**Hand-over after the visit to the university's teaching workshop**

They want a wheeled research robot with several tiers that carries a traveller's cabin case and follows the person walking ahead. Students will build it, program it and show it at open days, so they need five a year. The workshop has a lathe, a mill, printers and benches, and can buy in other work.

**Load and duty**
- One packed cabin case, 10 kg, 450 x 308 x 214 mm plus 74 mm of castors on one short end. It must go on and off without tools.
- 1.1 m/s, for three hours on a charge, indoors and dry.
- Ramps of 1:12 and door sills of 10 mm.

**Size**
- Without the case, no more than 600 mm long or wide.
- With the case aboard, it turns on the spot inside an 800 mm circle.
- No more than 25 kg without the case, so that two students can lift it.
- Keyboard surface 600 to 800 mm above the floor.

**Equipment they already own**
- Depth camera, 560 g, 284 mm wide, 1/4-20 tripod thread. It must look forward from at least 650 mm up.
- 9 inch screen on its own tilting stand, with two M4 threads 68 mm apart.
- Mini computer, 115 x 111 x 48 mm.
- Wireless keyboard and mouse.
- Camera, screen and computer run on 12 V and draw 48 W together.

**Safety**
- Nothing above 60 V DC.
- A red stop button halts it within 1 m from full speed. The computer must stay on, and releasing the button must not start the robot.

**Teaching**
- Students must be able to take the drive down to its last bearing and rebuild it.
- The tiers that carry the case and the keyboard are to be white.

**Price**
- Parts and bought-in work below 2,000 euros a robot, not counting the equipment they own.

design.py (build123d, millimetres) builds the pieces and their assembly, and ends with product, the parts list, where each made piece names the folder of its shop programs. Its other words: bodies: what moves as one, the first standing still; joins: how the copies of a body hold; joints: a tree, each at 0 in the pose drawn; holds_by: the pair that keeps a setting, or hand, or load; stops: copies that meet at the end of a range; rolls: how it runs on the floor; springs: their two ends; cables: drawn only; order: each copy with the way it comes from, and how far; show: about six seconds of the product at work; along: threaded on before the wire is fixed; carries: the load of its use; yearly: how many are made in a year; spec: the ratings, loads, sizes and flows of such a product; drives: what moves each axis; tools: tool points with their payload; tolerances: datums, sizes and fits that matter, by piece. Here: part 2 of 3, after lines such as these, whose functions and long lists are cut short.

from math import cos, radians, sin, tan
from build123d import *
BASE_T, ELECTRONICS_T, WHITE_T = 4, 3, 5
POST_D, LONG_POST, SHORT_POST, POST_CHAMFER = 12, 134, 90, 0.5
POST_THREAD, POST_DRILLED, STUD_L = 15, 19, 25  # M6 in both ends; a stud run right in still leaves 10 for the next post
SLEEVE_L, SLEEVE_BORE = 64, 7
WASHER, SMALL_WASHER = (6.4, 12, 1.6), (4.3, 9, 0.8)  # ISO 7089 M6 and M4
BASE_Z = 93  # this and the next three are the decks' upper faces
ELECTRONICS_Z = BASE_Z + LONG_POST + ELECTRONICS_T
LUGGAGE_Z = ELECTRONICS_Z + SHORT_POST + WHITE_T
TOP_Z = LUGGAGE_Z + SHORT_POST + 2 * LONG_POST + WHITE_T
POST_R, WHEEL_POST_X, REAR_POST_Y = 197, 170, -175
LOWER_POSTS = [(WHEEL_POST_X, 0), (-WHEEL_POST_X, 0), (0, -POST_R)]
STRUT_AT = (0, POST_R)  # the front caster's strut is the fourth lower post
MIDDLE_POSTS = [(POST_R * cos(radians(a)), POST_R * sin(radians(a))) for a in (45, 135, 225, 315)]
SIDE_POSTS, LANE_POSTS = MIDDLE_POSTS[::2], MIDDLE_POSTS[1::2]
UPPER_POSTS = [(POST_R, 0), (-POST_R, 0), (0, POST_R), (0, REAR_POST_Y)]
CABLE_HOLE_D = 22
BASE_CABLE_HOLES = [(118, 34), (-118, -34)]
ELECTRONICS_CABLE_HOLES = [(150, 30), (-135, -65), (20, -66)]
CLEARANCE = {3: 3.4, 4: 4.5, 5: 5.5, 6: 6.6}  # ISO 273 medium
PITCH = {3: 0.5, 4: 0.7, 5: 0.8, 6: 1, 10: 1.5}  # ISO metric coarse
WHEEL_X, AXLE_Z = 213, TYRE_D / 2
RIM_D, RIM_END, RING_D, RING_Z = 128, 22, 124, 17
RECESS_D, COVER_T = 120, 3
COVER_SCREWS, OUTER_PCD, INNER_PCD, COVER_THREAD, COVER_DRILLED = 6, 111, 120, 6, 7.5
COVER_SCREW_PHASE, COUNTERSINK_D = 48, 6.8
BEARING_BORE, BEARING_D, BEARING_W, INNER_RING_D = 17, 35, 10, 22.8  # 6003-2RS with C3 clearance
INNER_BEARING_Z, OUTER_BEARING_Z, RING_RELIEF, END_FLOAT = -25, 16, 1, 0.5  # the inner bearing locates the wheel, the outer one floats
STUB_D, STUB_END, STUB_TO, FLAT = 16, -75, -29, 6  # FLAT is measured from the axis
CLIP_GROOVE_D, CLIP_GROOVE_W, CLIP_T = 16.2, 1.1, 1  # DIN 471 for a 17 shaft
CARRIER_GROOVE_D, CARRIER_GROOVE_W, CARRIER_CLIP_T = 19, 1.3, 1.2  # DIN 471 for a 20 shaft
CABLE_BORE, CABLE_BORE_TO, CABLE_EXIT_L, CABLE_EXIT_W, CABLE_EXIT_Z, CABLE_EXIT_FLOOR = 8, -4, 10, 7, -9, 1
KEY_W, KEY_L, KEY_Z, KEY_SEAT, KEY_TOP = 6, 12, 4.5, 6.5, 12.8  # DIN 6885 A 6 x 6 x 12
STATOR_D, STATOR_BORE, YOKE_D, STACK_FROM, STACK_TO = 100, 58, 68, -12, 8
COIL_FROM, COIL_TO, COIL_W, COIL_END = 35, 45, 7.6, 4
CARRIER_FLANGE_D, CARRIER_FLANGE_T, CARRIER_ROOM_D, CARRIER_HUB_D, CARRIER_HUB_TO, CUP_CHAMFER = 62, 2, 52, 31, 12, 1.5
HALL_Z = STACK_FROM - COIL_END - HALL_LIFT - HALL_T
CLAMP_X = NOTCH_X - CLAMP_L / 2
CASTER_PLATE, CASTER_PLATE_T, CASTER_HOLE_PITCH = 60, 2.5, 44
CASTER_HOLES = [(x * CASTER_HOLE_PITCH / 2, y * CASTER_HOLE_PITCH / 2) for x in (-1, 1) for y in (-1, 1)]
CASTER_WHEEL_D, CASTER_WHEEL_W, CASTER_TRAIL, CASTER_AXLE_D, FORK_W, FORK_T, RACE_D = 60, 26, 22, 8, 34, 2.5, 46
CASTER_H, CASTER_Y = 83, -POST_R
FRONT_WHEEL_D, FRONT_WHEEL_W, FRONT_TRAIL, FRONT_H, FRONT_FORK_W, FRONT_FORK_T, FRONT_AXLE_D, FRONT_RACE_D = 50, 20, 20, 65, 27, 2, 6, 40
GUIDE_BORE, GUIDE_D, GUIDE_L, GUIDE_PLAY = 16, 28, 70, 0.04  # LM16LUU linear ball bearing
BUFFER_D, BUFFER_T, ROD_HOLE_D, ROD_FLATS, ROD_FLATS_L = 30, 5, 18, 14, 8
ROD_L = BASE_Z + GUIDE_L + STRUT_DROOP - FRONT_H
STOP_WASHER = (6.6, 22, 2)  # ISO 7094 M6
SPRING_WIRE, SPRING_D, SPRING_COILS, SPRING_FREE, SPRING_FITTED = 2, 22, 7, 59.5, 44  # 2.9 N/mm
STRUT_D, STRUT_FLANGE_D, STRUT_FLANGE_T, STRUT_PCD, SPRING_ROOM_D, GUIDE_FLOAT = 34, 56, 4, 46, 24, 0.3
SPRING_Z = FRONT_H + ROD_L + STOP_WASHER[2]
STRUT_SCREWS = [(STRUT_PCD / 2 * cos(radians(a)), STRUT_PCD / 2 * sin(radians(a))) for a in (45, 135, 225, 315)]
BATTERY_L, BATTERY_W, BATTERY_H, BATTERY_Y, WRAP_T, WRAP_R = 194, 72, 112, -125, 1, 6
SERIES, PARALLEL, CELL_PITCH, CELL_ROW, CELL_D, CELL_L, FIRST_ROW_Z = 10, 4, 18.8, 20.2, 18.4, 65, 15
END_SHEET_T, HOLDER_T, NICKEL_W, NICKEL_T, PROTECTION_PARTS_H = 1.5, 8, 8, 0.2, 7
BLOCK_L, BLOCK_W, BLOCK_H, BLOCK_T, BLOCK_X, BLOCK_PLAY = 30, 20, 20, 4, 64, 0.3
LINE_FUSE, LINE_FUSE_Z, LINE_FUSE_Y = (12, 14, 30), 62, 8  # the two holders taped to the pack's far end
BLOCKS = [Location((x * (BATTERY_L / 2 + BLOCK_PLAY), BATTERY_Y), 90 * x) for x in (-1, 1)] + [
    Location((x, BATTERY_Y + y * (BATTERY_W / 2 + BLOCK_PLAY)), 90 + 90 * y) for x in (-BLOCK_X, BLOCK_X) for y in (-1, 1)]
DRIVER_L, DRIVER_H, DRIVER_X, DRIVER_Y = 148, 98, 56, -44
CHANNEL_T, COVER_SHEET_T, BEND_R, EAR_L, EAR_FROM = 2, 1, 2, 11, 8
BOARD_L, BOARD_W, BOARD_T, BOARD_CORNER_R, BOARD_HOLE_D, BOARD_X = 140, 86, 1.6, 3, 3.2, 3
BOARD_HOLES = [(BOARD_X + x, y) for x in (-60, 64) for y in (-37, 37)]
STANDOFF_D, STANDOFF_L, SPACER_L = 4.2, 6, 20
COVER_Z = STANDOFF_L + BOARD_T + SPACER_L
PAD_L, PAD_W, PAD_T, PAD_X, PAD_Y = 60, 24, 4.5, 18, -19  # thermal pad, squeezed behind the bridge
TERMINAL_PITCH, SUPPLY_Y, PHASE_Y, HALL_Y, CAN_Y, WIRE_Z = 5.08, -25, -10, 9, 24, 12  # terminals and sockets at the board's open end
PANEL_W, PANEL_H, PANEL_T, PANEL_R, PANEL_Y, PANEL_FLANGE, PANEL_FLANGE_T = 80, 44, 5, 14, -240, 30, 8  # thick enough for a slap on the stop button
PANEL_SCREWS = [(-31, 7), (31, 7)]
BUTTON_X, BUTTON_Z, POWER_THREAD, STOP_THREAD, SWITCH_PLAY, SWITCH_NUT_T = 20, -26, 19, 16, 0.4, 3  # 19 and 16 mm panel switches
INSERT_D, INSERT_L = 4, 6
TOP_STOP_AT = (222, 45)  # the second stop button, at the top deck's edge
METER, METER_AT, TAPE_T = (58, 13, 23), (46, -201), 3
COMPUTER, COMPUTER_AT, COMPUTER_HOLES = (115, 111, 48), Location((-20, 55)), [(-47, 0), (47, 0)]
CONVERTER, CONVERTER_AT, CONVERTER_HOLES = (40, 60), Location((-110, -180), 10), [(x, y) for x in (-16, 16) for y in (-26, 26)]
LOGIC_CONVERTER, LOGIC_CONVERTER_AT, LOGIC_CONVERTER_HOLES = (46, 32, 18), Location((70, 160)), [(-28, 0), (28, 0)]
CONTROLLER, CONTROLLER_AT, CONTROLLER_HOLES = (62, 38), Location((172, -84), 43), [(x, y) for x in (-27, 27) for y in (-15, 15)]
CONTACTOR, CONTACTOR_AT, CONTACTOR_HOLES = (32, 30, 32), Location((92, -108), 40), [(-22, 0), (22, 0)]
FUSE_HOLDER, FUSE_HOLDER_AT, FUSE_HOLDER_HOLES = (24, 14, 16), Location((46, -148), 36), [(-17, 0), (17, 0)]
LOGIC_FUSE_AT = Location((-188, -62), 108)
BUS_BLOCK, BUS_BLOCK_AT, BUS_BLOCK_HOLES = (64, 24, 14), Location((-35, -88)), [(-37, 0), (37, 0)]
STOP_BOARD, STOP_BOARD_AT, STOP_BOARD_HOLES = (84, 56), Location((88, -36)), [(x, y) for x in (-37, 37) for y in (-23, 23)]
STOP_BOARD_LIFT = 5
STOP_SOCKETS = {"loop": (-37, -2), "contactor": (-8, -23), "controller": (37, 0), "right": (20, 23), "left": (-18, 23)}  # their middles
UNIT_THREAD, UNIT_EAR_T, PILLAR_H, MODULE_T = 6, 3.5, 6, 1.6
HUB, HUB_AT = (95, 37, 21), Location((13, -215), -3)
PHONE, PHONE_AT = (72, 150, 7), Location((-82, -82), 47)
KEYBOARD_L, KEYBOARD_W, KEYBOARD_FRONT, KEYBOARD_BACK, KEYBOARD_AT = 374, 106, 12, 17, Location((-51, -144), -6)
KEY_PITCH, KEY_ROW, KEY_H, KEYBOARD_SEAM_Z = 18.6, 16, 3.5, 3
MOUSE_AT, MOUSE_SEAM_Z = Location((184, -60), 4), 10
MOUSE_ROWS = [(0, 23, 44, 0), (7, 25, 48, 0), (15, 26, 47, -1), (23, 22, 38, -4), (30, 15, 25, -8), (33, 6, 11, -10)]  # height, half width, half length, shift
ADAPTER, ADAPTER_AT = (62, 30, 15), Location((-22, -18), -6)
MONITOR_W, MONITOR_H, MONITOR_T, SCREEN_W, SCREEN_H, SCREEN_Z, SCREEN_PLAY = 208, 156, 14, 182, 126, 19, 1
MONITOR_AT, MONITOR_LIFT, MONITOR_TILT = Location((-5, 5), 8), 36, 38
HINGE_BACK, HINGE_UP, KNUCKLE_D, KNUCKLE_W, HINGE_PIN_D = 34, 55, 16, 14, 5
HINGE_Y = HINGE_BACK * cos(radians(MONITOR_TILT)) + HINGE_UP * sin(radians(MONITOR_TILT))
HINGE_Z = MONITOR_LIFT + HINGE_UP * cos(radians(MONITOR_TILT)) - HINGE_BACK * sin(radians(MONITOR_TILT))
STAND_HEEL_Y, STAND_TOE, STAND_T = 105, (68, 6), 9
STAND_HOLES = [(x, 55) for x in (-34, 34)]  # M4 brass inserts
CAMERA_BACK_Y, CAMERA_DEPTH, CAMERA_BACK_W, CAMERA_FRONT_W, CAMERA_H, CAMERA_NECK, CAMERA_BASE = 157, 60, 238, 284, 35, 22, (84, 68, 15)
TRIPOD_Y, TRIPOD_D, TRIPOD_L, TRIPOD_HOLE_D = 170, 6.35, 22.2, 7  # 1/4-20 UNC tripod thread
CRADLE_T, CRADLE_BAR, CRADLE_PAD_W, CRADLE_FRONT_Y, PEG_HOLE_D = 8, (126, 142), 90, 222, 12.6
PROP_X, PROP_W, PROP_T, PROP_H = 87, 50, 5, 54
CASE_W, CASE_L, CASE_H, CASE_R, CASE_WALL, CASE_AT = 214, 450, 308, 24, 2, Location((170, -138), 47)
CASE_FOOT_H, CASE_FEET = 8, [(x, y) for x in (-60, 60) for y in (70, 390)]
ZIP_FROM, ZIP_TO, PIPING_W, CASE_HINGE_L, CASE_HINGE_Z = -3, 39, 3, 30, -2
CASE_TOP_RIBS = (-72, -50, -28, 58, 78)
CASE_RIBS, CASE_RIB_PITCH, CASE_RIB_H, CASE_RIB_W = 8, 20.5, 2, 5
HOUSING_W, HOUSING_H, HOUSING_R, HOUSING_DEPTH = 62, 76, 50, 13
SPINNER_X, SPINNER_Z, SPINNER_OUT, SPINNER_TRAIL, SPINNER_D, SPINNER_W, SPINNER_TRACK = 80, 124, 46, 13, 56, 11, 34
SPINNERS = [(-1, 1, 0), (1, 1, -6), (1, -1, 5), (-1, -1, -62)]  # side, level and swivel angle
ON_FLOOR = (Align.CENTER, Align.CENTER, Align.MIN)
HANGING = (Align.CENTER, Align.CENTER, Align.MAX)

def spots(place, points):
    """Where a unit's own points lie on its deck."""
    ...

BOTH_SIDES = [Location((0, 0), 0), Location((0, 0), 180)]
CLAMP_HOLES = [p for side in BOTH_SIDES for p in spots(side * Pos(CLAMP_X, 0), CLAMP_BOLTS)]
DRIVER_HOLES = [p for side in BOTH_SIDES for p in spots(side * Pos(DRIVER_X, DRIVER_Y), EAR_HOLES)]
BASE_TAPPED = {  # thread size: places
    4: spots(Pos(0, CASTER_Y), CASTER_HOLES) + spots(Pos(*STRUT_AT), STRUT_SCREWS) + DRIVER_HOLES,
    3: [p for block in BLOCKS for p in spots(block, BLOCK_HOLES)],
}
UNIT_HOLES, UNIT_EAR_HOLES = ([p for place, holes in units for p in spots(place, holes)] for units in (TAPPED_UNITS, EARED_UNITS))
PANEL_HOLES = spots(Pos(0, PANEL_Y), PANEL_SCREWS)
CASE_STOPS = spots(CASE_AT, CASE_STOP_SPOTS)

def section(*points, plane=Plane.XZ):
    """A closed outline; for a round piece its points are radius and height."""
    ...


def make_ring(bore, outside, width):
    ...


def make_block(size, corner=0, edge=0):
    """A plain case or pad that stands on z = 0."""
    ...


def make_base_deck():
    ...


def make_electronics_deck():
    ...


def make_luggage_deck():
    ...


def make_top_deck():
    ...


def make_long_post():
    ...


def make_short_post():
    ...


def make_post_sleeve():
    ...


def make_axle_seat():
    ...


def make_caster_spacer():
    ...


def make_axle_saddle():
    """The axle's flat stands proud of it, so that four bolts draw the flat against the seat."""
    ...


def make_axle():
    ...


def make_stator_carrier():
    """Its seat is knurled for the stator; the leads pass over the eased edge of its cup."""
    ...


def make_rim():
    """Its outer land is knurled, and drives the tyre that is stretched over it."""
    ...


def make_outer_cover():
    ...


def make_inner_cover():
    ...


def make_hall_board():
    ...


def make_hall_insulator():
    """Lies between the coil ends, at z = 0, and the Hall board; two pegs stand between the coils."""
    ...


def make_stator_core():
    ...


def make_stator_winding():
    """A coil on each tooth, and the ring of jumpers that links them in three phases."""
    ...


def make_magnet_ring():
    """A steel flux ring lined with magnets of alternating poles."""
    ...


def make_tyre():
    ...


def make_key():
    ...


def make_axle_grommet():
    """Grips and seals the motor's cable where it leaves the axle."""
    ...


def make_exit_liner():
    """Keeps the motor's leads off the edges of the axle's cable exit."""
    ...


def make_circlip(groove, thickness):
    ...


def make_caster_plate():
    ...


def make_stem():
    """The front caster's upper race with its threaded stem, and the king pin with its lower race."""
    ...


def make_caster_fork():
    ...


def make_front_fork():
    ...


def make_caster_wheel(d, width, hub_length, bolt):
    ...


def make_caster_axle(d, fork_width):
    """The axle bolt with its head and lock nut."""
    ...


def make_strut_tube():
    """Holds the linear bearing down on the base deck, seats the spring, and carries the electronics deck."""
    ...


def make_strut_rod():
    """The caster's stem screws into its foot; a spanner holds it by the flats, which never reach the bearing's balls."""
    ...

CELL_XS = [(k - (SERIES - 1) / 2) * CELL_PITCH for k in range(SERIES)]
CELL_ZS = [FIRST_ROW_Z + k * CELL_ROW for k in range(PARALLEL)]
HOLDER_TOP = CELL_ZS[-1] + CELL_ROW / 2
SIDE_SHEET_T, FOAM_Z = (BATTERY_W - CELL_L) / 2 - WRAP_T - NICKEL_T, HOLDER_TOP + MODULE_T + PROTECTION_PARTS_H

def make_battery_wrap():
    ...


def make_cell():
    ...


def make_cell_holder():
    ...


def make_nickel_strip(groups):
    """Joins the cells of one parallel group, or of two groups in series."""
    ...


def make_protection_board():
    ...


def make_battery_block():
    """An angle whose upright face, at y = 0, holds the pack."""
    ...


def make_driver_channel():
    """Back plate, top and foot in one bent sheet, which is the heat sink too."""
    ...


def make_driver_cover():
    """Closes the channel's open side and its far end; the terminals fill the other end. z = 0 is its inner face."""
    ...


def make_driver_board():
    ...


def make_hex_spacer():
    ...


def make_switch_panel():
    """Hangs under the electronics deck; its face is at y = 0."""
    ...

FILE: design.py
def make_panel_switch(thread, *head):
    """A switch with its panel face at z = 0, its threaded neck behind, and its head's outline in front."""
    r = thread / 2
    with BuildPart() as switch:
        revolve(section((0, -30), (r - 1, -30), (r - 1, -20), (r, -20), (r, 0), *head), Axis.Z)
        with Locations((0, 0, -30)), GridLocations(6, 6, 2, 2):
            Box(2.8, 0.6, 6, align=HANGING)
    return switch.part


def make_switch_nut(thread):
    with BuildPart() as nut:
        with BuildSketch():
            RegularPolygon(thread / 2 + 1.5, 6, major_radius=False)
            Circle(thread / 2, mode=Mode.SUBTRACT)
        extrude(amount=-SWITCH_NUT_T)
    return nut.part


def make_power_button():
    return make_panel_switch(POWER_THREAD, (11, 0), (10, 2), (7.5, 2), (7.5, 1), (6, 1), (6, 2.5), (0, 2.5))


def make_stop_button():
    return make_panel_switch(STOP_THREAD, (10, 0), (10, 4), (7, 4), (7, 10), (14, 10), (14, 16), (12, 18.5), (7, 20), (0, 20.5))


def make_meter():
    with BuildPart() as meter:
        Box(*METER, align=ON_FLOOR)
        fillet(meter.edges().filter_by(Axis.Y), 4)
        with Locations((0, -METER[1] / 2, METER[2] / 2)):
            Box(METER[0] - 11, 2, METER[2] - 9, mode=Mode.SUBTRACT)
    return meter.part


def make_eared_unit(size, holes, studs=()):
    """A moulded case with two mounting ears, and any screw terminals on top."""
    with BuildPart() as unit:
        add(make_block(size, 2, 1))
        with BuildSketch():
            SlotCenterToCenter(holes[1][0] - holes[0][0], 9)
        extrude(amount=UNIT_EAR_T)
        with Locations(*holes):
            Hole(CLEARANCE[3] / 2)
        for x, y in studs:
            with Locations((x, y, size[2])):
                Cylinder(3, 3, align=ON_FLOOR)
    return unit.part


def make_module(size, holes, parts):
    """A bought board on four pillars, with its larger parts as (x, y, length, width, height)."""
    with BuildPart() as module:
        with Locations((0, 0, PILLAR_H)):
            Box(*size, MODULE_T, align=ON_FLOOR)
        for x, y, *part in parts:
            with Locations((x, y, PILLAR_H + MODULE_T)):
                Box(*part, align=ON_FLOOR)
        with Locations(*holes):
            Cylinder(2.8, PILLAR_H, align=ON_FLOOR)
            Hole(3 / 2)
    return module.part


def make_converter():
    with BuildPart() as converter:
        add(make_module(CONVERTER, CONVERTER_HOLES, [(x, 0, 8, 40, 20) for x in (-16, 16)]))
        with Locations((0, 0, PILLAR_H + 5)), GridLocations(38, 5, 2, 7):
            Box(8, 2.5, 20, align=ON_FLOOR, mode=Mode.SUBTRACT)
        with Locations((0, 0, PILLAR_H + MODULE_T)):
            with GridLocations(11, 28, 2, 2):
                Cylinder(5, 16, align=ON_FLOOR)
            add(make_ring(7, 17, 12))
    return converter.part


def make_stop_board():
    with BuildPart() as board:
        with BuildSketch():
            RectangleRounded(*STOP_BOARD, BOARD_CORNER_R)
            with Locations(*STOP_BOARD_HOLES):
                Circle(BOARD_HOLE_D / 2, mode=Mode.SUBTRACT)
        extrude(amount=BOARD_T)
    return board.part


def make_terminal():
    with BuildPart() as terminal:
        Box(20, 8, 11, align=ON_FLOOR)
        with Locations((0, 0, 11)), GridLocations(10, 0, 2, 1):
            Hole(2, 2)
    return terminal.part


def make_computer():
    with BuildPart() as computer:
        add(make_block(COMPUTER, 12, 2))
        with Locations(*COMPUTER_HOLES):
            Hole(3 / 2, UNIT_THREAD + 1)
        with Locations((COMPUTER[0] / 2, 0, 16)), GridLocations(0, 20, 1, 4):
            Box(8, 14, 7, mode=Mode.SUBTRACT)
        with Locations((-COMPUTER[0] / 2, 0, 28)), GridLocations(0, 7, 1, 11):
            Box(4, 3, 22, mode=Mode.SUBTRACT)
    return computer.part


def make_plug():
    """A mated pair of keyed two-pole plugs."""
    with BuildPart() as plug:
        extrude(section((-8, 0), (5, 0), (8, 2.5), (8, 5.5), (5, 8), (-8, 8), plane=Plane.YZ), 12, both=True)
        with Locations((0, 0, 8)), GridLocations(4, 0, 5, 1):
            Box(1, 9, 1, mode=Mode.SUBTRACT)
    return plug.part


def make_charge_socket():
    """Its contacts lie deep in two bores, out of a finger's reach, and take no other plug of the robot."""
    with BuildPart() as socket:
        add(make_plug())
        with Locations(Plane((-12, 0, 4), z_dir=(-1, 0, 0), x_dir=(0, 1, 0))), GridLocations(5, 0, 2, 1):
            Hole(1.5, 8)
    return socket.part


def make_cable_bush(deck):
    """Its barbed fingers snap in under a deck of the given thickness."""
    r, barb, tip = CABLE_HOLE_D / 2, -deck - 0.2, -deck - 3
    with BuildPart() as bush:
        revolve(section((r - 1, tip), (r - 0.4, tip), (r + 0.5, barb), (r - 0.1, barb), (r - 0.1, 0), (r + 2, 0), (r + 2, 1.5), (r, 1.5), (r - 1, 0.5)), Axis.Z)
        with PolarLocations(r, 6):
            Box(4, 2, -tip, align=HANGING, mode=Mode.SUBTRACT)
    return bush.part


# ================================================================ equipment on the white decks
def make_hub():
    with BuildPart() as hub:
        add(make_block(HUB, 3, 1))
        with Locations((0, 4, HUB[2])), GridLocations(21, 0, 4, 1):
            Box(6, 13, 14, mode=Mode.SUBTRACT)
        with Locations((0, -10, HUB[2])), GridLocations(21, 0, 4, 1):
            Cylinder(3, 3)
        # the lamp's window beside the last port
        with Locations((HUB[0] / 2 - 23, 0, HUB[2])):
            Box(2, HUB[1] - 8, 1, mode=Mode.SUBTRACT)
    return hub.part


def make_keyboard():
    slope = (KEYBOARD_BACK - KEYBOARD_FRONT) / KEYBOARD_W
    top = Plane((-KEYBOARD_L / 2 + 7, 5, KEYBOARD_FRONT + 5 * slope), x_dir=(1, 0, 0), z_dir=(0, -slope, 1))
    # key widths of each row from the front; a negative one is a gap
    rows = [[1.25, 1, 1, 1.25, 5.5, 1, 1, 1, 1, 1, -0.4, 2, 1, 1], [2.25, *[1] * 10, 1.75, 1, -0.4, *[1] * 4], [1.75, *[1] * 11, 2.25, -0.4, *[1] * 4],
            [1.5, *[1] * 12, 1.5, -0.4, *[1] * 4], [*[1] * 13, 2, -0.4, *[1] * 4], [1] * 15]
    with BuildPart() as keyboard:
        extrude(section((0, 0), (KEYBOARD_W, 0), (KEYBOARD_W, KEYBOARD_BACK), (0, KEYBOARD_FRONT), plane=Plane.YZ), KEYBOARD_L / 2, both=True)
        fillet(keyboard.edges().filter_by(Axis.Z), 5)
        # the seam between tray and top
        with BuildSketch(Plane.XY.offset(KEYBOARD_SEAM_Z)), Locations((0, KEYBOARD_W / 2)):
            Rectangle(KEYBOARD_L + 2, KEYBOARD_W + 2)
            RectangleRounded(KEYBOARD_L - 1.2, KEYBOARD_W - 1.2, 4.4, mode=Mode.SUBTRACT)
        extrude(amount=0.8, mode=Mode.SUBTRACT)
        with BuildSketch(top):
            for row, widths in enumerate(rows):
                for k, width in enumerate(widths):
                    if width > 0:
                        with Locations((sum(map(abs, widths[:k])) * KEY_PITCH, row * KEY_ROW)):
                            Rectangle(width * KEY_PITCH - 3, KEY_ROW - 2.5, align=Align.MIN)
        extrude(amount=KEY_H)
    return keyboard.part


def make_mouse():
    with BuildPart() as mouse:
        for z, half_width, half_length, shift in MOUSE_ROWS:
            with BuildSketch(Plane.XY.offset(z)), Locations((0, shift)):
                RectangleRounded(2 * half_width, 2 * half_length, 0.8 * half_width)
        loft()
        # the seam between shell and base, the slit between the keys, and the wheel
        with BuildSketch(Plane.XY.offset(MOUSE_SEAM_Z)):
            Circle(80)
            RectangleRounded(48, 92, 19, mode=Mode.SUBTRACT)
        extrude(amount=1, mode=Mode.SUBTRACT)
        with Locations((0, 34, 30)):
            Box(1, 48, 24, mode=Mode.SUBTRACT)
        with Locations((0, 25, 19)):
            Cylinder(10, 6, rotation=(0, 90, 0))
    return mouse.part


def make_monitor():
    """The origin is the middle of the lower front edge; y runs back."""
    with BuildPart() as monitor:
        Box(MONITOR_W, MONITOR_T, MONITOR_H, align=(Align.CENTER, Align.MIN, Align.MIN))
        fillet(monitor.edges().filter_by(Axis.Y), 4)
        chamfer(monitor.edges().group_by(Axis.Y)[-1], 3)
        with Locations((0, 0, SCREEN_Z - SCREEN_PLAY)):
            Box(SCREEN_W + 2 * SCREEN_PLAY, 6, SCREEN_H + 2 * SCREEN_PLAY, align=ON_FLOOR, mode=Mode.SUBTRACT)
        with Locations((40, 0, 9)), GridLocations(15, 0, 5, 1):
            Box(10, 2, 3.5)
        with Locations((85, 0, 10)):
            Cylinder(2, 1, rotation=(90, 0, 0))
        # bracket and knuckle of the tilt hinge
        with Locations((0, MONITOR_T, HINGE_UP)):
            Box(44, 6, 44)
        with BuildSketch(Plane.YZ), Locations((HINGE_BACK, HINGE_UP)):
            Circle(KNUCKLE_D / 2)
            Rectangle(HINGE_BACK - MONITOR_T, KNUCKLE_D, align=(Align.MAX, Align.CENTER))
            Circle(HINGE_PIN_D / 2, mode=Mode.SUBTRACT)
        extrude(amount=KNUCKLE_W / 2, both=True)
    return monitor.part


def make_monitor_stand():
    with BuildPart() as stand:
        with BuildSketch():
            for x in (-1, 1):
                toe, heel = Vector(x * STAND_TOE[0], STAND_TOE[1]), Vector(0, STAND_HEEL_Y)
                SlotCenterPoint((toe + heel) / 2, toe, 26)
            with Locations((0, STAND_HEEL_Y - 16)):
                Circle(28)
        extrude(amount=STAND_T)
        with BuildSketch(Plane.YZ):
            hinge, heel = Vector(HINGE_Y, HINGE_Z), Vector(STAND_HEEL_Y - 8, STAND_T + 3)
            SlotCenterPoint((hinge + heel) / 2, hinge, KNUCKLE_D)
        extrude(amount=KNUCKLE_W / 2 + 8, both=True)
        with Locations(Pos(0, HINGE_Y, HINGE_Z) * Rot(0, 90, 0)):
            Cylinder(KNUCKLE_D, KNUCKLE_W, mode=Mode.SUBTRACT)
            Cylinder(HINGE_PIN_D / 2, KNUCKLE_W)
        with Locations(*STAND_HOLES):
            Hole(4 / 2, STAND_T - 1)
    return stand.part


def make_camera():
    """A bar-shaped depth camera on its foot; it looks along y."""
    front, middle = CAMERA_BACK_Y + CAMERA_DEPTH, CAMERA_BACK_Y + CAMERA_DEPTH / 2
    with BuildPart() as camera:
        extrude(section((-CAMERA_BACK_W / 2, CAMERA_BACK_Y), (CAMERA_BACK_W / 2, CAMERA_BACK_Y), (CAMERA_FRONT_W / 2, front), (-CAMERA_FRONT_W / 2, front),
                        plane=Plane.XY.offset(CAMERA_NECK)), CAMERA_H)
        ends = camera.faces().sort_by(Axis.X)
        grilles = [Plane(end.center(), x_dir=(0, 0, 1), z_dir=end.normal_at()) for end in (ends[0], ends[-1])]
        fillet(camera.edges(), 2.5)
        with Locations(*grilles), GridLocations(0, 5, 1, 10):
            Box(CAMERA_H - 10, 2.5, 3, mode=Mode.SUBTRACT)
        # windows of the projector, the colour camera and the infrared camera
        with Locations(*[Plane((x, front, CAMERA_NECK + CAMERA_H / 2), z_dir=(0, 1, 0)) for x in (62, 13, -13)]):
            Hole(8, 2)
        with Locations((0, middle)):
            add(make_block(CAMERA_BASE, 10, 5))
            Cylinder(11, CAMERA_NECK, align=ON_FLOOR)
        with Locations((0, TRIPOD_Y)):
            Hole(TRIPOD_D / 2, 9)
    return camera.part


def make_camera_cradle():
    """Carries the camera's foot over the front post's screw, whose washer keeps it square, and props both ends of the bar."""
    back, front = CRADLE_BAR
    with BuildPart() as cradle:
        with BuildSketch():
            with Locations((0, back)):
                Rectangle(2 * PROP_X + PROP_W, front - back, align=(Align.CENTER, Align.MIN))
                Rectangle(CRADLE_PAD_W, CRADLE_FRONT_Y - back, align=(Align.CENTER, Align.MIN))
            fillet(vertices().filter_by(lambda v: v.Y > back and abs(v.X) < CRADLE_PAD_W), 6)
            with Locations((0, TRIPOD_Y)):
                Circle(TRIPOD_HOLE_D / 2, mode=Mode.SUBTRACT)
            with Locations((0, POST_R)):
                Circle(PEG_HOLE_D / 2, mode=Mode.SUBTRACT)
        extrude(amount=CRADLE_T)
        touch = CAMERA_BACK_Y - 0.3
        for x in (-PROP_X, PROP_X):
            extrude(section((back, CRADLE_T), (back + 2 * PROP_T, CRADLE_T), (touch, PROP_H - 2 * PROP_T), (touch, PROP_H), (touch - PROP_T, PROP_H), plane=Plane.YZ.offset(x)), PROP_W / 2, both=True)
    return cradle.part


# ================================================================ suitcase; the origin is the middle of its wheel end
def case_body(grow=0):
    with BuildPart() as body:
        with Locations((0, CASE_L / 2)):
            Box(CASE_W + 2 * grow, CASE_L + 2 * grow, CASE_H + 2 * grow)
        fillet(body.edges(), CASE_R + grow)
    return body.part


def case_corner():
    """The room that one wheel housing takes, at the corner x > 0, z > 0."""
    with BuildPart() as corner:
        with BuildSketch(Plane.XZ.offset(10)), Locations((CASE_W / 2 - HOUSING_W, CASE_H / 2 - HOUSING_H)):
            RectangleRounded(2 * HOUSING_W, 2 * HOUSING_H, HOUSING_R, align=Align.MIN)
        extrude(amount=-10 - HOUSING_DEPTH)
    return corner.part


def make_case_shell():
    with BuildPart() as shell:
        add(case_body())
        for k in range(-2, CASE_RIBS + 2):
            short = 0 if 0 <= k < CASE_RIBS else 2 * CASE_R  # the outer ribs stop short of the wheel housings
            with BuildSketch(Plane.XY.offset((k - (CASE_RIBS - 1) / 2) * CASE_RIB_PITCH - CASE_RIB_W / 2)), Locations((0, CASE_L / 2)):
                RectangleRounded(CASE_W + 2 * CASE_RIB_H, CASE_L + 2 * CASE_RIB_H - short, CASE_R + CASE_RIB_H)
            extrude(amount=CASE_RIB_W)
        # ribs along the narrow side that lies uppermost
        with Locations(*[(x, CASE_L / 2, CASE_H / 2) for x in CASE_TOP_RIBS]):
            Box(CASE_RIB_W, CASE_L - 2 * CASE_R - 2 * HOUSING_DEPTH, 2 * CASE_RIB_H)
        add(case_body(-CASE_WALL), mode=Mode.SUBTRACT)
        corner = case_corner()
        for one in (corner, corner.mirror(Plane.YZ)):
            add([one, one.mirror(Plane.XY)], mode=Mode.SUBTRACT)
    return shell.part


def make_case_half(shell, edge, keep):
    with BuildPart() as half:
        add(shell)
        split(bisect_by=Plane.YZ.offset(edge), keep=keep)
    return half.part


def make_case_zip():
    """The zip's tape with its piping, its teeth, its puller and the cloth hinge across it."""
    middle = (ZIP_FROM + ZIP_TO) / 2
    with BuildPart() as tape:
        with BuildSketch(Plane.YZ.offset(middle)), Locations((CASE_L / 2, 0)):
            RectangleRounded(CASE_L, CASE_H, CASE_R)
            RectangleRounded(CASE_L - 2 * CASE_WALL, CASE_H - 2 * CASE_WALL, CASE_R - CASE_WALL, mode=Mode.SUBTRACT)
        extrude(amount=(ZIP_TO - ZIP_FROM) / 2, both=True)
        for x in (ZIP_FROM, ZIP_TO - PIPING_W):
            with BuildSketch(Plane.YZ.offset(x)), Locations((CASE_L / 2, 0)):
                RectangleRounded(CASE_L + PIPING_W, CASE_H + PIPING_W, CASE_R + PIPING_W / 2)
                RectangleRounded(CASE_L - CASE_WALL, CASE_H - CASE_WALL, CASE_R - CASE_WALL / 2, mode=Mode.SUBTRACT)
            extrude(amount=PIPING_W)
        with Locations((middle, 0, CASE_HINGE_Z)):
            Box(ZIP_TO - ZIP_FROM - PIPING_W, 2, CASE_HINGE_L)
        with Locations((middle, 0, 0)):
            Box(4, 4, CASE_H - 2 * CASE_R)
        with Locations(*[(middle + (-1) ** k * 2, 0, CASE_H / 2 - CASE_R - 3 - 4 * k) for k in range(38)]):
            Box(4.5, 5, 3)
        with Locations(Pos(middle + 10, -1, CASE_H / 2 - 44) * Rot(0, -20, 0)):
            Box(8, 4, 32)
    return tape.part


def make_case_housing(side):
    """Carries a swivel on a boss, with ribs that fan toward the middle of the case."""
    with BuildPart() as housing:
        add(case_body())
        add(case_corner() if side > 0 else case_corner().mirror(Plane.YZ), mode=Mode.INTERSECT)
        with Locations(Plane((side * SPINNER_X, 8, SPINNER_Z), x_dir=(1, 0, 0), z_dir=(0, -1, 0))):
            Cone(22, 12, 16, align=ON_FLOOR)
            with PolarLocations(20, 5, 180 if side > 0 else 270, 90, endpoint=True):
                Box(24, 2, 10, align=ON_FLOOR)
    return housing.part


def make_case_fork():
    with BuildPart() as fork:
        with BuildSketch(Plane.YZ):
            with Locations((-SPINNER_OUT, -SPINNER_TRAIL)):
                Circle(19)
        extrude(amount=(SPINNER_TRACK - SPINNER_W) / 2, both=True)
        with Locations(Plane((0, -8, 0), z_dir=(0, -1, 0))):
            Cone(11, 8, SPINNER_OUT, align=ON_FLOOR)
            # the head of the swivel's rivet
            with Locations((0, 0, SPINNER_OUT)):
                Cone(5, 3, 8, align=ON_FLOOR)
    return fork.part


def make_case_wheel():
    with BuildPart() as wheel:
        Cylinder(SPINNER_D / 2, SPINNER_W)
        fillet(wheel.edges().filter_by(GeomType.CIRCLE), 3)
        with Locations((0, 0, SPINNER_W / 2)):
            Hole(SPINNER_D / 2 - 5, 2)
    return wheel.part


def make_case_hubcap():
    with BuildPart() as cap:
        with BuildSketch():
            Circle(SPINNER_D / 2 - 5)
            with PolarLocations(13.5, 10):
                SlotOverall(12, 3, mode=Mode.SUBTRACT)
        extrude(amount=2.5)
    return cap.part


# ================================================================ screws
def make_screw(d, length, head, key):
    """head is the outline of the head, from the shank outward and back to the axis."""
    with BuildPart() as screw:
        revolve(section((0, -length), (0.4 * d, -length), (d / 2, 0.1 * d - length), *head), Axis.Z)
        with BuildSketch(Plane.XY.offset(head[-1][1])):
            RegularPolygon(key / 2, 6, major_radius=False)
        extrude(amount=-0.4 * d, mode=Mode.SUBTRACT)
    return screw.part


def make_cap_screw(d, length):  # ISO 4762
    r, key = {3: (2.75, 2.5), 4: (3.5, 3), 6: (5, 5)}[d]
    return make_screw(d, length, [(d / 2, 0), (r, 0), (r, 0.9 * d), (0.9 * r, d), (0, d)], key)


def make_button_screw(d, length):  # ISO 7380
    r, h, key = {3: (2.85, 1.65, 2), 4: (3.8, 2.2, 2.5), 6: (5.25, 3.3, 4), TRIPOD_D: (5.5, 3.3, 4)}[d]
    return make_screw(d, length, [(d / 2, 0), (r, 0), (r, 0.15 * h), (0.8 * r, 0.6 * h), (0.45 * r, h), (0, h)], key)


def make_countersunk_screw(d, length):  # ISO 10642
    return make_screw(d, length, [(d / 2, -0.62 * d), (1.12 * d, 0), (0, 0)], 2 * d / 3)


def make_insert():  # brass heat-set insert
    with BuildPart() as insert:
        Cylinder(INSERT_D / 2, INSERT_L, align=HANGING)
        Hole(3 / 2)
    return insert.part


def make_lock_nut():  # ISO 10511 M3
    with BuildPart() as nut:
        with BuildSketch():
            RegularPolygon(2.75, 6, major_radius=False)
        extrude(amount=2.4)
        Cylinder(2.5, 4, align=ON_FLOOR)
        Hole(3 / 2)
    return nut.part


def make_post_stud():  # ISO 4026
    return make_screw(6, STUD_L, [(3, 0), (0, 0)], 3)


def make_hand_screw():
    """Holds the case stop that comes off for loading."""
    with BuildPart() as screw:
        revolve(section((0, -16), (3, -16), (3, 0), (6, 0), (6, 5), (12, 5), (12, 11), (0, 11)), Axis.Z)
    return screw.part


# ================================================================ places
FLIP = Rot(180, 0, 0)
ON_BASE, ON_ELECTRONICS, ON_LUGGAGE, ON_TOP = (Pos(0, 0, z) for z in (BASE_Z, ELECTRONICS_Z, LUGGAGE_Z, TOP_Z))
UNDER_BASE, UNDER_ELECTRONICS = Pos(0, 0, BASE_Z - BASE_T), Pos(0, 0, ELECTRONICS_Z - ELECTRONICS_T)
UNDER_LUGGAGE, UNDER_TOP = Pos(0, 0, LUGGAGE_Z - WHITE_T), Pos(0, 0, TOP_Z - WHITE_T)
POST_JOINTS = [LUGGAGE_Z + SHORT_POST, LUGGAGE_Z + SHORT_POST + LONG_POST]
AXLES = [side * Plane((WHEEL_X, 0, AXLE_Z), x_dir=(0, 1, 0), z_dir=(1, 0, 0)).location for side in BOTH_SIDES]
WHEELS = [axle * Rot(0, 0, COVER_SCREW_PHASE) for axle in AXLES]
CASTER, STRUT = Pos(0, CASTER_Y), Pos(*STRUT_AT)
FRONT_SWIVEL = STRUT * Rot(0, 0, -90)
CASTER_AXLES = {"rear": CASTER * Pos(CASTER_TRAIL, 0, CASTER_WHEEL_D / 2) * Rot(90, 0, 0), "front": FRONT_SWIVEL * Pos(FRONT_TRAIL, 0, FRONT_WHEEL_D / 2) * Rot(90, 0, 0)}
DRIVERS = [side * Plane((DRIVER_X, DRIVER_Y, BASE_Z + DRIVER_H / 2), x_dir=(1, 0, 0), z_dir=(0, 1, 0)).location for side in BOTH_SIDES]
BATTERY = Pos(0, BATTERY_Y, BASE_Z)
PACK_END = BATTERY * Pos(WRAP_T - BATTERY_L / 2, 0, LINE_FUSE_Z)
PANEL = UNDER_ELECTRONICS * Pos(0, PANEL_Y)
STAND = ON_TOP * MONITOR_AT
MONITOR = STAND * Pos(0, 0, MONITOR_LIFT) * Rot(-MONITOR_TILT, 0, 0)
CASE = ON_LUGGAGE * CASE_AT * Pos(0, 0, CASE_FOOT_H + CASE_H / 2)

CASE_FORKS = [CASE * Pos(side * SPINNER_X, 0, level * SPINNER_Z) * Rot(0, angle, 0) for side, level, angle in SPINNERS]
CASE_WHEELS = [fork * Pos(x * SPINNER_TRACK / 2, -SPINNER_OUT, -SPINNER_TRAIL) * Rot(0, 90 * x, 0) for fork in CASE_FORKS for x in (-1, 1)]

if __name__ == "__main__":
    long_post, short_post, sleeve, stud = make_long_post(), make_short_post(), make_post_sleeve(), make_post_stud()
    post_screw, foot_screw, sleeve_screw = make_cap_screw(6, 16), make_button_screw(6, 16), make_cap_screw(6, 80)
    clamp_bolt, caster_screw, driver_screw = make_cap_screw(6, 25), make_cap_screw(4, 16), make_button_screw(4, 8)
    unit_screw, cover_screw, lid_screw, stand_screw = make_button_screw(3, 8), make_countersunk_screw(3, 8), make_button_screw(3, 6), make_button_screw(4, 12)
    seat, saddle, lane_screw, insulator = make_axle_seat(), make_axle_saddle(), make_countersunk_screw(6, 16), make_hall_insulator()
    base_bush, upper_bush = make_cable_bush(BASE_T), make_cable_bush(ELECTRONICS_T)
    small_washer, ear_screw, ear_nut = make_ring(*SMALL_WASHER), make_button_screw(3, 12), make_lock_nut()
    axle, key, carrier, core, winding, hall_board = make_axle(), make_key(), make_stator_carrier(), make_stator_core(), make_stator_winding(), make_hall_board()
    rim, magnet_ring, tyre, outer_cover, inner_cover = make_rim(), make_magnet_ring(), make_tyre(), make_outer_cover(), make_inner_cover()
    inner_ring, outer_ring = make_ring(BEARING_BORE, INNER_RING_D, BEARING_W), make_ring(INNER_RING_D + 0.2, BEARING_D, BEARING_W)
    circlip, carrier_clip = make_circlip(CLIP_GROOVE_D, CLIP_T), make_circlip(CARRIER_GROOVE_D, CARRIER_CLIP_T)
    grommet, liner = make_axle_grommet(), make_exit_liner()
    cell, holder, series_strip, end_strip, block = make_cell(), make_cell_holder(), make_nickel_strip(2), make_nickel_strip(1), make_battery_block()
    end_sheet = make_block((END_SHEET_T, BATTERY_W - 2 * WRAP_R, BATTERY_H - 2 * WRAP_R))
    side_sheet = make_block((BATTERY_L - 2 * WRAP_R, SIDE_SHEET_T, BATTERY_H - 2 * WRAP_R))
    channel, driver_cover, driver_board, spacer = make_driver_channel(), make_driver_cover(), make_driver_board(), make_hex_spacer()
    standoff, pad, insert = make_ring(3, STANDOFF_D, STANDOFF_L), make_block((PAD_L, PAD_W, PAD_T)), make_insert()
    long_standoff = make_ring(3, STANDOFF_D, ELECTRONICS_T + STOP_BOARD_LIFT)
    terminal, line_fuse = make_terminal(), make_block(LINE_FUSE, 2, 1)
    stop_button, stop_nut = make_stop_button(), make_switch_nut(STOP_THREAD)
    case_shell, case_fork, case_wheel, hubcap, case_stud = make_case_shell(), make_case_fork(), make_case_wheel(), make_case_hubcap(), make_ring(4, 12, 4)
    case_foot = make_ring(4, 18, CASE_FOOT_H)
    washer, washers = make_ring(*WASHER), [deck * Pos(*p) for deck, places in ((ON_LUGGAGE, SIDE_POSTS), (ON_TOP, UPPER_POSTS)) for p in places]
    bearings = [a * Pos(0, 0, z) for a in AXLES for z in (INNER_BEARING_Z, OUTER_BEARING_Z)]
    cover_screws = [w * face * spot for w in WHEELS for face, circle in ((Pos(0, 0, RIM_END), OUTER_PCD), (Pos(0, 0, -RIM_END - COVER_T) * FLIP, INNER_PCD))
                    for spot in PolarLocations(circle / 2, COVER_SCREWS)]
    caster_holes = [CASTER * Pos(*p, CASTER_H - CASTER_PLATE_T) * FLIP for p in CASTER_HOLES]
    stop_holes = [ON_ELECTRONICS * STOP_BOARD_AT * Pos(*p) for p in STOP_BOARD_HOLES]
    stand_holes = [UNDER_TOP * Pos(*p) * FLIP for p in spots(MONITOR_AT, STAND_HOLES)]
    board_holes = [d * Pos(*p) for d in DRIVERS for p in BOARD_HOLES]
    cells = [Pos(x, 0, z) * Rot(90 if k % 2 else -90, 0, 0) * Pos(0, 0, -CELL_L / 2) for k, x in enumerate(CELL_XS) for z in CELL_ZS]
    strip_y = (CELL_L + NICKEL_T) / 2

    assembly = Compound(children=[
        UNDER_BASE * make_base_deck(),  # Base deck-1
        UNDER_ELECTRONICS * make_electronics_deck(),  # Electronics deck-1
        UNDER_LUGGAGE * make_luggage_deck(),  # Luggage deck-1
        UNDER_TOP * make_top_deck(),  # Top deck-1
        *[Pos(*p, z) * long_post for z, places in ((BASE_Z, LOWER_POSTS), *[(z, UPPER_POSTS) for z in POST_JOINTS]) for p in places],  # Long post
        *[Pos(*p, z) * short_post for z, places in ((ELECTRONICS_Z, MIDDLE_POSTS), (LUGGAGE_Z, UPPER_POSTS)) for p in places],  # Short post
        *[UNDER_LUGGAGE * Pos(*p, -SLEEVE_L) * sleeve for p in UPPER_POSTS],  # Post sleeve
        *[UNDER_LUGGAGE * Pos(*p, -SLEEVE_L) * FLIP * sleeve_screw for p in UPPER_POSTS],  # Sleeve screw with nylon patch
        *[Pos(*p, z + STUD_L / 2) * stud for z in POST_JOINTS for p in UPPER_POSTS],  # Post stud with thread lock
        *[UNDER_BASE * Pos(*p) * FLIP * foot_screw for p in LOWER_POSTS],  # Post foot screw with thread lock
        *[UNDER_ELECTRONICS * Pos(*p) * FLIP * post_screw for p in MIDDLE_POSTS],  # Post screw with nylon patch
        *[ON_ELECTRONICS * Pos(*p) * post_screw for p in (*LOWER_POSTS, STRUT_AT)],  # Post screw with nylon patch
        *[place * Pos(0, 0, WASHER[2]) * post_screw for place in washers],  # Post screw with nylon patch
        *[place * washer for place in washers],  # Washer
        *[ON_LUGGAGE * Pos(*p) * lane_screw for p in LANE_POSTS],  # Lane screw with nylon patch
        *[ON_BASE * Pos(*p) * base_bush for p in BASE_CABLE_HOLES],  # Cable bush
        *[ON_ELECTRONICS * Pos(*p) * upper_bush for p in ELECTRONICS_CABLE_HOLES],  # Short cable bush

        *[side * Pos(CLAMP_X, 0, AXLE_Z + FLAT) * seat for side in BOTH_SIDES],  # Axle seat

        *[side * Pos(CLAMP_X, 0, AXLE_Z) * saddle for side in BOTH_SIDES],  # Axle saddle
        *[ON_BASE * Pos(*p) * clamp_bolt for p in CLAMP_HOLES],  # Clamp bolt with thread lock
        *[a * axle for a in AXLES],  # Axle
        *[a * Pos(0, 0, STUB_END) * grommet for a in AXLES],  # Axle grommet
        *[a * Pos(0, 0, CABLE_EXIT_Z) * liner for a in AXLES],  # Lead grommet
        *[a * Pos(0, KEY_SEAT, KEY_Z) * key for a in AXLES],  # Key
        *[a * Rot(0, 0, 90) * carrier for a in AXLES],  # Stator carrier
        *[a * core for a in AXLES],  # Motor stator
        *[a * winding for a in AXLES],  # Motor winding
        *[a * Pos(0, 0, STACK_FROM - COIL_END) * insulator for a in AXLES],  # Hall board insulator
        *[a * Pos(0, 0, HALL_Z) * hall_board for a in AXLES],  # Hall sensor board
        *[b * inner_ring for b in bearings],  # Bearing inner ring
        *[b * outer_ring for b in bearings],  # Bearing outer ring
        *[a * Pos(0, 0, INNER_BEARING_Z - CLIP_T) * circlip for a in AXLES],  # Circlip
        *[a * Pos(0, 0, CARRIER_HUB_TO) * carrier_clip for a in AXLES],  # Carrier circlip
        *[w * rim for w in WHEELS],  # Rim
        *[w * magnet_ring for w in WHEELS],  # Motor rotor
        *[w * tyre for w in WHEELS],  # Tyre
        *[w * outer_cover for w in WHEELS],  # Outer cover
        *[w * inner_cover for w in WHEELS],  # Inner cover
        *[place * cover_screw for place in cover_screws],  # Cover screw with thread lock

        CASTER * Pos(0, 0, CASTER_H) * make_caster_spacer(),  # Caster spacer-1
        CASTER * make_caster_plate(),  # Caster plate-1
        CASTER * make_caster_fork(),  # Caster fork-1
        CASTER_AXLES["rear"] * make_caster_axle(CASTER_AXLE_D, FORK_W),  # Caster axle-1
        CASTER_AXLES["rear"] * make_caster_wheel(CASTER_WHEEL_D, CASTER_WHEEL_W, FORK_W - 2 * FORK_T, CASTER_AXLE_D),  # Caster wheel-1
        *[place * small_washer for place in caster_holes],  # Small washer
        *[place * Pos(0, 0, SMALL_WASHER[2]) * caster_screw for place in caster_holes],  # Caster screw with thread lock

        ON_BASE * STRUT * make_strut_tube(),  # Strut tube-1
        *[ON_BASE * STRUT * Pos(*p, STRUT_FLANGE_T) * driver_screw for p in STRUT_SCREWS],  # Strut screw with thread lock
        ON_BASE * STRUT * make_ring(GUIDE_BORE + GUIDE_PLAY, GUIDE_D, GUIDE_L),  # Linear bearing-1
        STRUT * Pos(0, 0, FRONT_H) * make_strut_rod(),  # Strut rod-1
        STRUT * Pos(0, 0, FRONT_H + ROD_L) * make_ring(*STOP_WASHER),  # Stop washer-1
        STRUT * Pos(0, 0, SPRING_Z) * make_button_screw(6, 12),  # Rod screw with thread lock-1
        STRUT * Pos(0, 0, SPRING_Z) * make_ring(SPRING_D - 2 * SPRING_WIRE, SPRING_D, SPRING_FITTED),  # Strut spring-1
        STRUT * Pos(0, 0, FRONT_H) * make_ring(GUIDE_BORE - 0.5, BUFFER_D, BUFFER_T),  # Strut buffer-1
        STRUT * make_stem(),  # Front caster stem with thread lock-1
        FRONT_SWIVEL * make_front_fork(),  # Front caster fork-1
        CASTER_AXLES["front"] * make_caster_axle(FRONT_AXLE_D, FRONT_FORK_W),  # Front caster axle-1
        CASTER_AXLES["front"] * make_caster_wheel(FRONT_WHEEL_D, FRONT_WHEEL_W, FRONT_FORK_W - 2 * FRONT_FORK_T, FRONT_AXLE_D),  # Front caster wheel-1

        BATTERY * make_battery_wrap(),  # Battery wrap-1
        *[BATTERY * Pos(x * (BATTERY_L - 2 * WRAP_T - END_SHEET_T) / 2, 0, WRAP_R) * end_sheet for x in (-1, 1)],  # Battery end sheet
        *[BATTERY * Pos(0, y * (BATTERY_W - 2 * WRAP_T - SIDE_SHEET_T) / 2, WRAP_R) * side_sheet for y in (-1, 1)],  # Battery side sheet
        BATTERY * Pos(0, 0, FOAM_Z) * make_block((BATTERY_L - 4 * WRAP_R, BATTERY_W - 2 * WRAP_R, BATTERY_H - WRAP_T - FOAM_Z)),  # Battery foam-1
        *[BATTERY * place * cell for place in cells],  # Cell
        *[BATTERY * Pos(0, y * (CELL_L / 2 - HOLDER_T / 2 - 3), 0) * holder for y in (-1, 1)],  # Cell holder
        *[BATTERY * Pos(x + CELL_PITCH / 2, -strip_y if k % 2 else strip_y, 0) * series_strip for k, x in enumerate(CELL_XS[:-1])],  # Series strip
        *[BATTERY * Pos(x, -strip_y, 0) * end_strip for x in (CELL_XS[0], CELL_XS[-1])],  # End strip
        BATTERY * Pos(0, 0, HOLDER_TOP) * make_protection_board(),  # Protection board-1
        PACK_END * Pos(-TAPE_T / 2, 0, 0) * make_block((TAPE_T, 2 * LINE_FUSE_Y + LINE_FUSE[1], LINE_FUSE[2])),  # Fuse tape-1
        PACK_END * Pos(-TAPE_T - LINE_FUSE[0] / 2, -LINE_FUSE_Y) * line_fuse,  # Pack fuse holder-1
        PACK_END * Pos(-TAPE_T - LINE_FUSE[0] / 2, LINE_FUSE_Y) * line_fuse,  # Charge fuse holder-1
        *[ON_BASE * place * block for place in BLOCKS],  # Battery block
        *[Pos(*p, BASE_Z + BLOCK_T) * unit_screw for p in BASE_TAPPED[3]],  # Block screw with nylon patch

        *[d * channel for d in DRIVERS],  # Driver channel
        *[place * standoff for place in board_holes],  # Standoff
        *[d * Pos(PAD_X, PAD_Y, CHANNEL_T) * pad for d in DRIVERS],  # Thermal pad
        *[d * Pos(0, 0, STANDOFF_L) * driver_board for d in DRIVERS],  # Driver board
        *[place * Pos(0, 0, STANDOFF_L + BOARD_T) * spacer for place in board_holes],  # Hex spacer
        *[d * Pos(0, 0, COVER_Z) * driver_cover for d in DRIVERS],  # Driver cover
        *[place * Pos(0, 0, COVER_Z + COVER_SHEET_T) * lid_screw for place in board_holes],  # Lid screw with nylon patch
        *[Pos(*p, BASE_Z + CHANNEL_T) * driver_screw for p in DRIVER_HOLES],  # Driver screw with thread lock

        ON_BASE * Pos(*METER_AT) * make_block((METER[0] + 2, 24, TAPE_T), 2),  # Meter tape-1
        ON_BASE * Pos(*METER_AT, TAPE_T) * make_meter(),  # Battery meter-1
        ON_BASE * Pos(*METER_AT, TAPE_T) * Pos(0, 0.75 - METER[1] / 2, 4.5) * make_block((METER[0] - 11, 0.5, METER[2] - 9)),  # Meter display-1
        ON_BASE * Location((-140, -130), 10) * make_charge_socket(),  # Charge socket-1
        ON_BASE * Location((130, -116), 100) * make_block((24, 9, 5), 0, 1),  # Meter plug-1
        PANEL * make_switch_panel(),  # Switch panel-1
        *[PANEL * Pos(*p) * insert for p in PANEL_SCREWS],  # Insert
        *[ON_ELECTRONICS * Pos(*p) * unit_screw for p in PANEL_HOLES],  # Panel screw with nylon patch
        PANEL * Pos(-BUTTON_X, 0, BUTTON_Z) * Rot(90, 0, 0) * make_power_button(),  # Power button-1
        PANEL * Pos(BUTTON_X, 0, BUTTON_Z) * Rot(90, 0, 0) * stop_button,  # Stop button-1
        PANEL * Pos(-BUTTON_X, PANEL_T, BUTTON_Z) * Rot(90, 0, 0) * make_switch_nut(POWER_THREAD),  # Power button nut-1
        PANEL * Pos(BUTTON_X, PANEL_T, BUTTON_Z) * Rot(90, 0, 0) * stop_nut,  # Stop button nut-1

        ON_ELECTRONICS * COMPUTER_AT * make_computer(),  # Computer-1
        ON_ELECTRONICS * CONVERTER_AT * make_converter(),  # Converter-1
        *[ON_ELECTRONICS * CONVERTER_AT * Pos(0, y * 25, PILLAR_H + MODULE_T) * terminal for y in (-1, 1)],  # Converter terminal
        ON_ELECTRONICS * LOGIC_CONVERTER_AT * make_eared_unit(LOGIC_CONVERTER, LOGIC_CONVERTER_HOLES),  # Logic converter-1
        ON_ELECTRONICS * CONTROLLER_AT * make_module(CONTROLLER, CONTROLLER_HOLES, [(0, 0, 10, 10, 1.5), (27, 0, 8, 9, 3.5), (0, 15, 44, 4, 8), (-26, 0, 7, 12, 7)]),  # Controller-1
        ON_ELECTRONICS * CONTACTOR_AT * make_eared_unit(CONTACTOR, CONTACTOR_HOLES, [(x, y) for x in (-9, 9) for y in (-8, 8)]),  # Contactor-1
        ON_ELECTRONICS * FUSE_HOLDER_AT * make_eared_unit(FUSE_HOLDER, FUSE_HOLDER_HOLES),  # Fuse holder-1
        ON_ELECTRONICS * LOGIC_FUSE_AT * make_eared_unit(FUSE_HOLDER, FUSE_HOLDER_HOLES),  # Logic fuse holder-1
        ON_ELECTRONICS * BUS_BLOCK_AT * make_eared_unit(BUS_BLOCK, BUS_BLOCK_HOLES, [(x, y) for x in (-24, -8, 8, 24) for y in (-6, 6)]),  # Bus block-1
        ON_ELECTRONICS * Location((-90, -122), 20) * make_plug(),  # Battery plug-1
        *[place * Pos(0, 0, -ELECTRONICS_T) * long_standoff for place in stop_holes],  # Long standoff
        ON_ELECTRONICS * STOP_BOARD_AT * Pos(0, 0, STOP_BOARD_LIFT) * make_stop_board(),  # Stop board-1
        *[place * Pos(0, 0, STOP_BOARD_LIFT + BOARD_T) * lid_screw for place in stop_holes],  # Lid screw with nylon patch
        *[UNDER_ELECTRONICS * Pos(*p) * FLIP * unit_screw for p in UNIT_HOLES],  # Unit screw with nylon patch
        *[UNDER_ELECTRONICS * Pos(*p) * FLIP * ear_screw for p in UNIT_EAR_HOLES],  # Ear screw
        *[ON_ELECTRONICS * Pos(*p, UNIT_EAR_T) * ear_nut for p in UNIT_EAR_HOLES],  # Ear nut

        ON_LUGGAGE * HUB_AT * make_hub(),  # USB hub-1
        ON_LUGGAGE * HUB_AT * Pos(-31.5, 4, HUB[2] - 7) * make_block((6.04, 13, 14)),  # Radio dongle-1
        ON_LUGGAGE * PHONE_AT * make_block(PHONE, 9, 1.5),  # Phone-1
        ON_TOP * KEYBOARD_AT * make_keyboard(),  # Keyboard-1
        ON_TOP * MOUSE_AT * make_mouse(),  # Mouse-1
        ON_TOP * ADAPTER_AT * make_block(ADAPTER, 8, 3),  # Video adapter-1
        STAND * make_monitor_stand(),  # Monitor stand-1
        MONITOR * make_monitor(),  # Monitor-1
        MONITOR * Pos(0, 2.25, SCREEN_Z) * make_block((SCREEN_W, 1.5, SCREEN_H)),  # Monitor screen-1
        *[place * small_washer for place in stand_holes],  # Small washer
        *[place * Pos(0, 0, SMALL_WASHER[2]) * stand_screw for place in stand_holes],  # Stand screw with nylon patch
        ON_TOP * make_camera_cradle(),  # Camera cradle-1
        ON_TOP * Pos(0, 0, CRADLE_T) * make_camera(),  # Depth camera-1
        UNDER_TOP * Pos(0, TRIPOD_Y) * FLIP * washer,  # Washer-7
        UNDER_TOP * Pos(0, TRIPOD_Y, -WASHER[2]) * FLIP * make_button_screw(TRIPOD_D, TRIPOD_L),  # Tripod screw-1
        ON_TOP * Pos(*TOP_STOP_AT) * stop_button,  # Stop button-2
        UNDER_TOP * Pos(*TOP_STOP_AT) * stop_nut,  # Stop button nut-2

        CASE * make_case_half(case_shell, ZIP_FROM, Keep.BOTTOM),  # Suitcase back-1
        CASE * make_case_half(case_shell, ZIP_TO, Keep.TOP),  # Suitcase lid-1
        CASE * make_case_zip(),  # Suitcase zip-1
        *[CASE * Rot(0, angle, 0) * make_case_housing(1) for angle in (0, 180)],  # Suitcase right housing
        *[CASE * Rot(0, angle, 0) * make_case_housing(-1) for angle in (0, 180)],  # Suitcase left housing
        *[place * case_fork for place in CASE_FORKS],  # Suitcase fork
        *[place * case_wheel for place in CASE_WHEELS],  # Suitcase wheel
        *[place * Pos(0, 0, SPINNER_W / 2 - 2) * hubcap for place in CASE_WHEELS],  # Suitcase hubcap
        *[CASE * Pos(-50, -CASE_RIB_H, z * 2.5 * CASE_RIB_PITCH) * Rot(90, 0, 0) * case_stud for z in (-1, 1)],  # Suitcase stud
        *[ON_LUGGAGE * CASE_AT * Pos(*p) * case_foot for p in CASE_FEET],  # Suitcase foot
        *[ON_LUGGAGE * Pos(*p) * short_post for p in CASE_STOPS],  # Short post
        UNDER_LUGGAGE * Pos(*CASE_STOPS[0]) * FLIP * make_hand_screw(),  # Hand screw-1
        UNDER_LUGGAGE * Pos(*CASE_STOPS[1]) * FLIP * washer,  # Washer-8
        UNDER_LUGGAGE * Pos(*CASE_STOPS[1], -WASHER[2]) * FLIP * post_screw,  # Post screw with nylon patch-15
    ])


# ================================================================ the product
def copies(name, *numbers):
    return [f"{name}-{n}" for n in numbers]


def batch(name, count, index=0):
    """The index-th lot of count copies."""
    return copies(name, *range(index * count + 1, (index + 1) * count + 1))


def put(names, way=None, travel=30):
    return {"put": names, "from": list(way), "travel": travel} if way else {"put": names}


def made(folder, material, finish):
    return {"folder": folder, "material": material, "finish": finish}


def bought(name, finish, material, grams, **more):
    return {"bought": name, "finish": finish, "material": material, "grams": grams, **more}


def tapped(holes, size=3, depth=UNIT_THREAD):
    return [{"male": False, "d": size, "pitch": PITCH[size], "from": [x, y, 0], "to": [x, y, depth]} for x, y in holes]


def neck(size, male, length):
    return [{"male": male, "d": size, "pitch": 1, "from": [0, 0, 0], "to": [0, 0, -length]}]


def cable(d, colour, *points, place=Location(), starts_on="frame", ends_on="frame"):
    """A lead through the given points, leaving each along the mean of the legs that meet there."""
    bodies = [starts_on, *["frame"] * (len(points) - 2), ends_on]
    way = [(place * Pos(*p)).position for p in points]
    legs = [(b - a).normalized() for a, b in zip(way, way[1:])]
    headings = [(a + b).normalized() for a, b in zip(legs[:1] + legs, legs + legs[-1:])]
    return {"d": d, "finish": f"{colour} plastic", "through": [[body, list(p), list(h)] for body, p, h in zip(bodies, way, headings)]}


def monitor_socket(x):
    return tuple((MONITOR * Pos(x, MONITOR_T, HINGE_UP)).position)


def terminal_at(y, side=0):
    """The last two points of a lead that enters a driver's open end; a plug reaches into its socket."""
    return [tuple((DRIVERS[side] * Pos(BOARD_X + BOARD_L / 2 + out, y, WIRE_Z)).position) for out in (10, -5 if y in (HALL_Y, CAN_Y) else 0)]


def stop_socket(name, dx=0, dy=0):
    """The last two points of a lead that plugs into the stop board from above."""
    x, y = STOP_SOCKETS[name]
    return [tuple((ON_ELECTRONICS * STOP_BOARD_AT * Pos(x + dx, y + dy, STOP_BOARD_LIFT + BOARD_T + up)).position) for up in (18, 5)]


UP, DOWN, FORWARD, BACK = (0, 0, 1), (0, 0, -1), (0, 1, 0), (0, -1, 0)
SIDES = [("right", 1), ("left", -1)]
MOTOR = "frameless outer-rotor brushless motor 100 x 20, 27 slots, 30 poles, 36 V 250 W, 5 N m rated, 12 N m peak, magnet ring ground to h7"
PLATE_CASTER = "swivel plate caster, 60 mm rubber wheel, 83 high, 50 kg"
STEM_CASTER = "swivel stem caster M10 x 15, 50 mm polyurethane wheel, 65 high, 50 kg"
PACK = "lithium-ion battery pack 36 V 10 Ah, 10S4P, with protection board and thermistor"
DISPLAY = "9 inch monitor 12 V 6 W on a stand with a torque hinge"
SUITCASE = "20 inch cabin suitcase"
BUCK = "step-down converter 20-60 V to 12 V 8 A"
GAUGE = "battery meter 12-60 V with backlit display"
BATTERY_PARTS = ["Battery wrap-1", *batch("Battery end sheet", 2), *batch("Cell", SERIES * PARALLEL), *batch("Cell holder", 2), *batch("Series strip", SERIES - 1),
                 *batch("End strip", 2), "Protection board-1", *batch("Battery side sheet", 2), "Battery foam-1"]
SUITCASE_PARTS = ["Suitcase back-1", "Suitcase lid-1", "Suitcase zip-1", *batch("Suitcase right housing", 2), *batch("Suitcase left housing", 2), *batch("Suitcase fork", 4),
                  *batch("Suitcase wheel", 8), *batch("Suitcase hubcap", 8), *batch("Suitcase stud", 2), *batch("Suitcase foot", 4)]
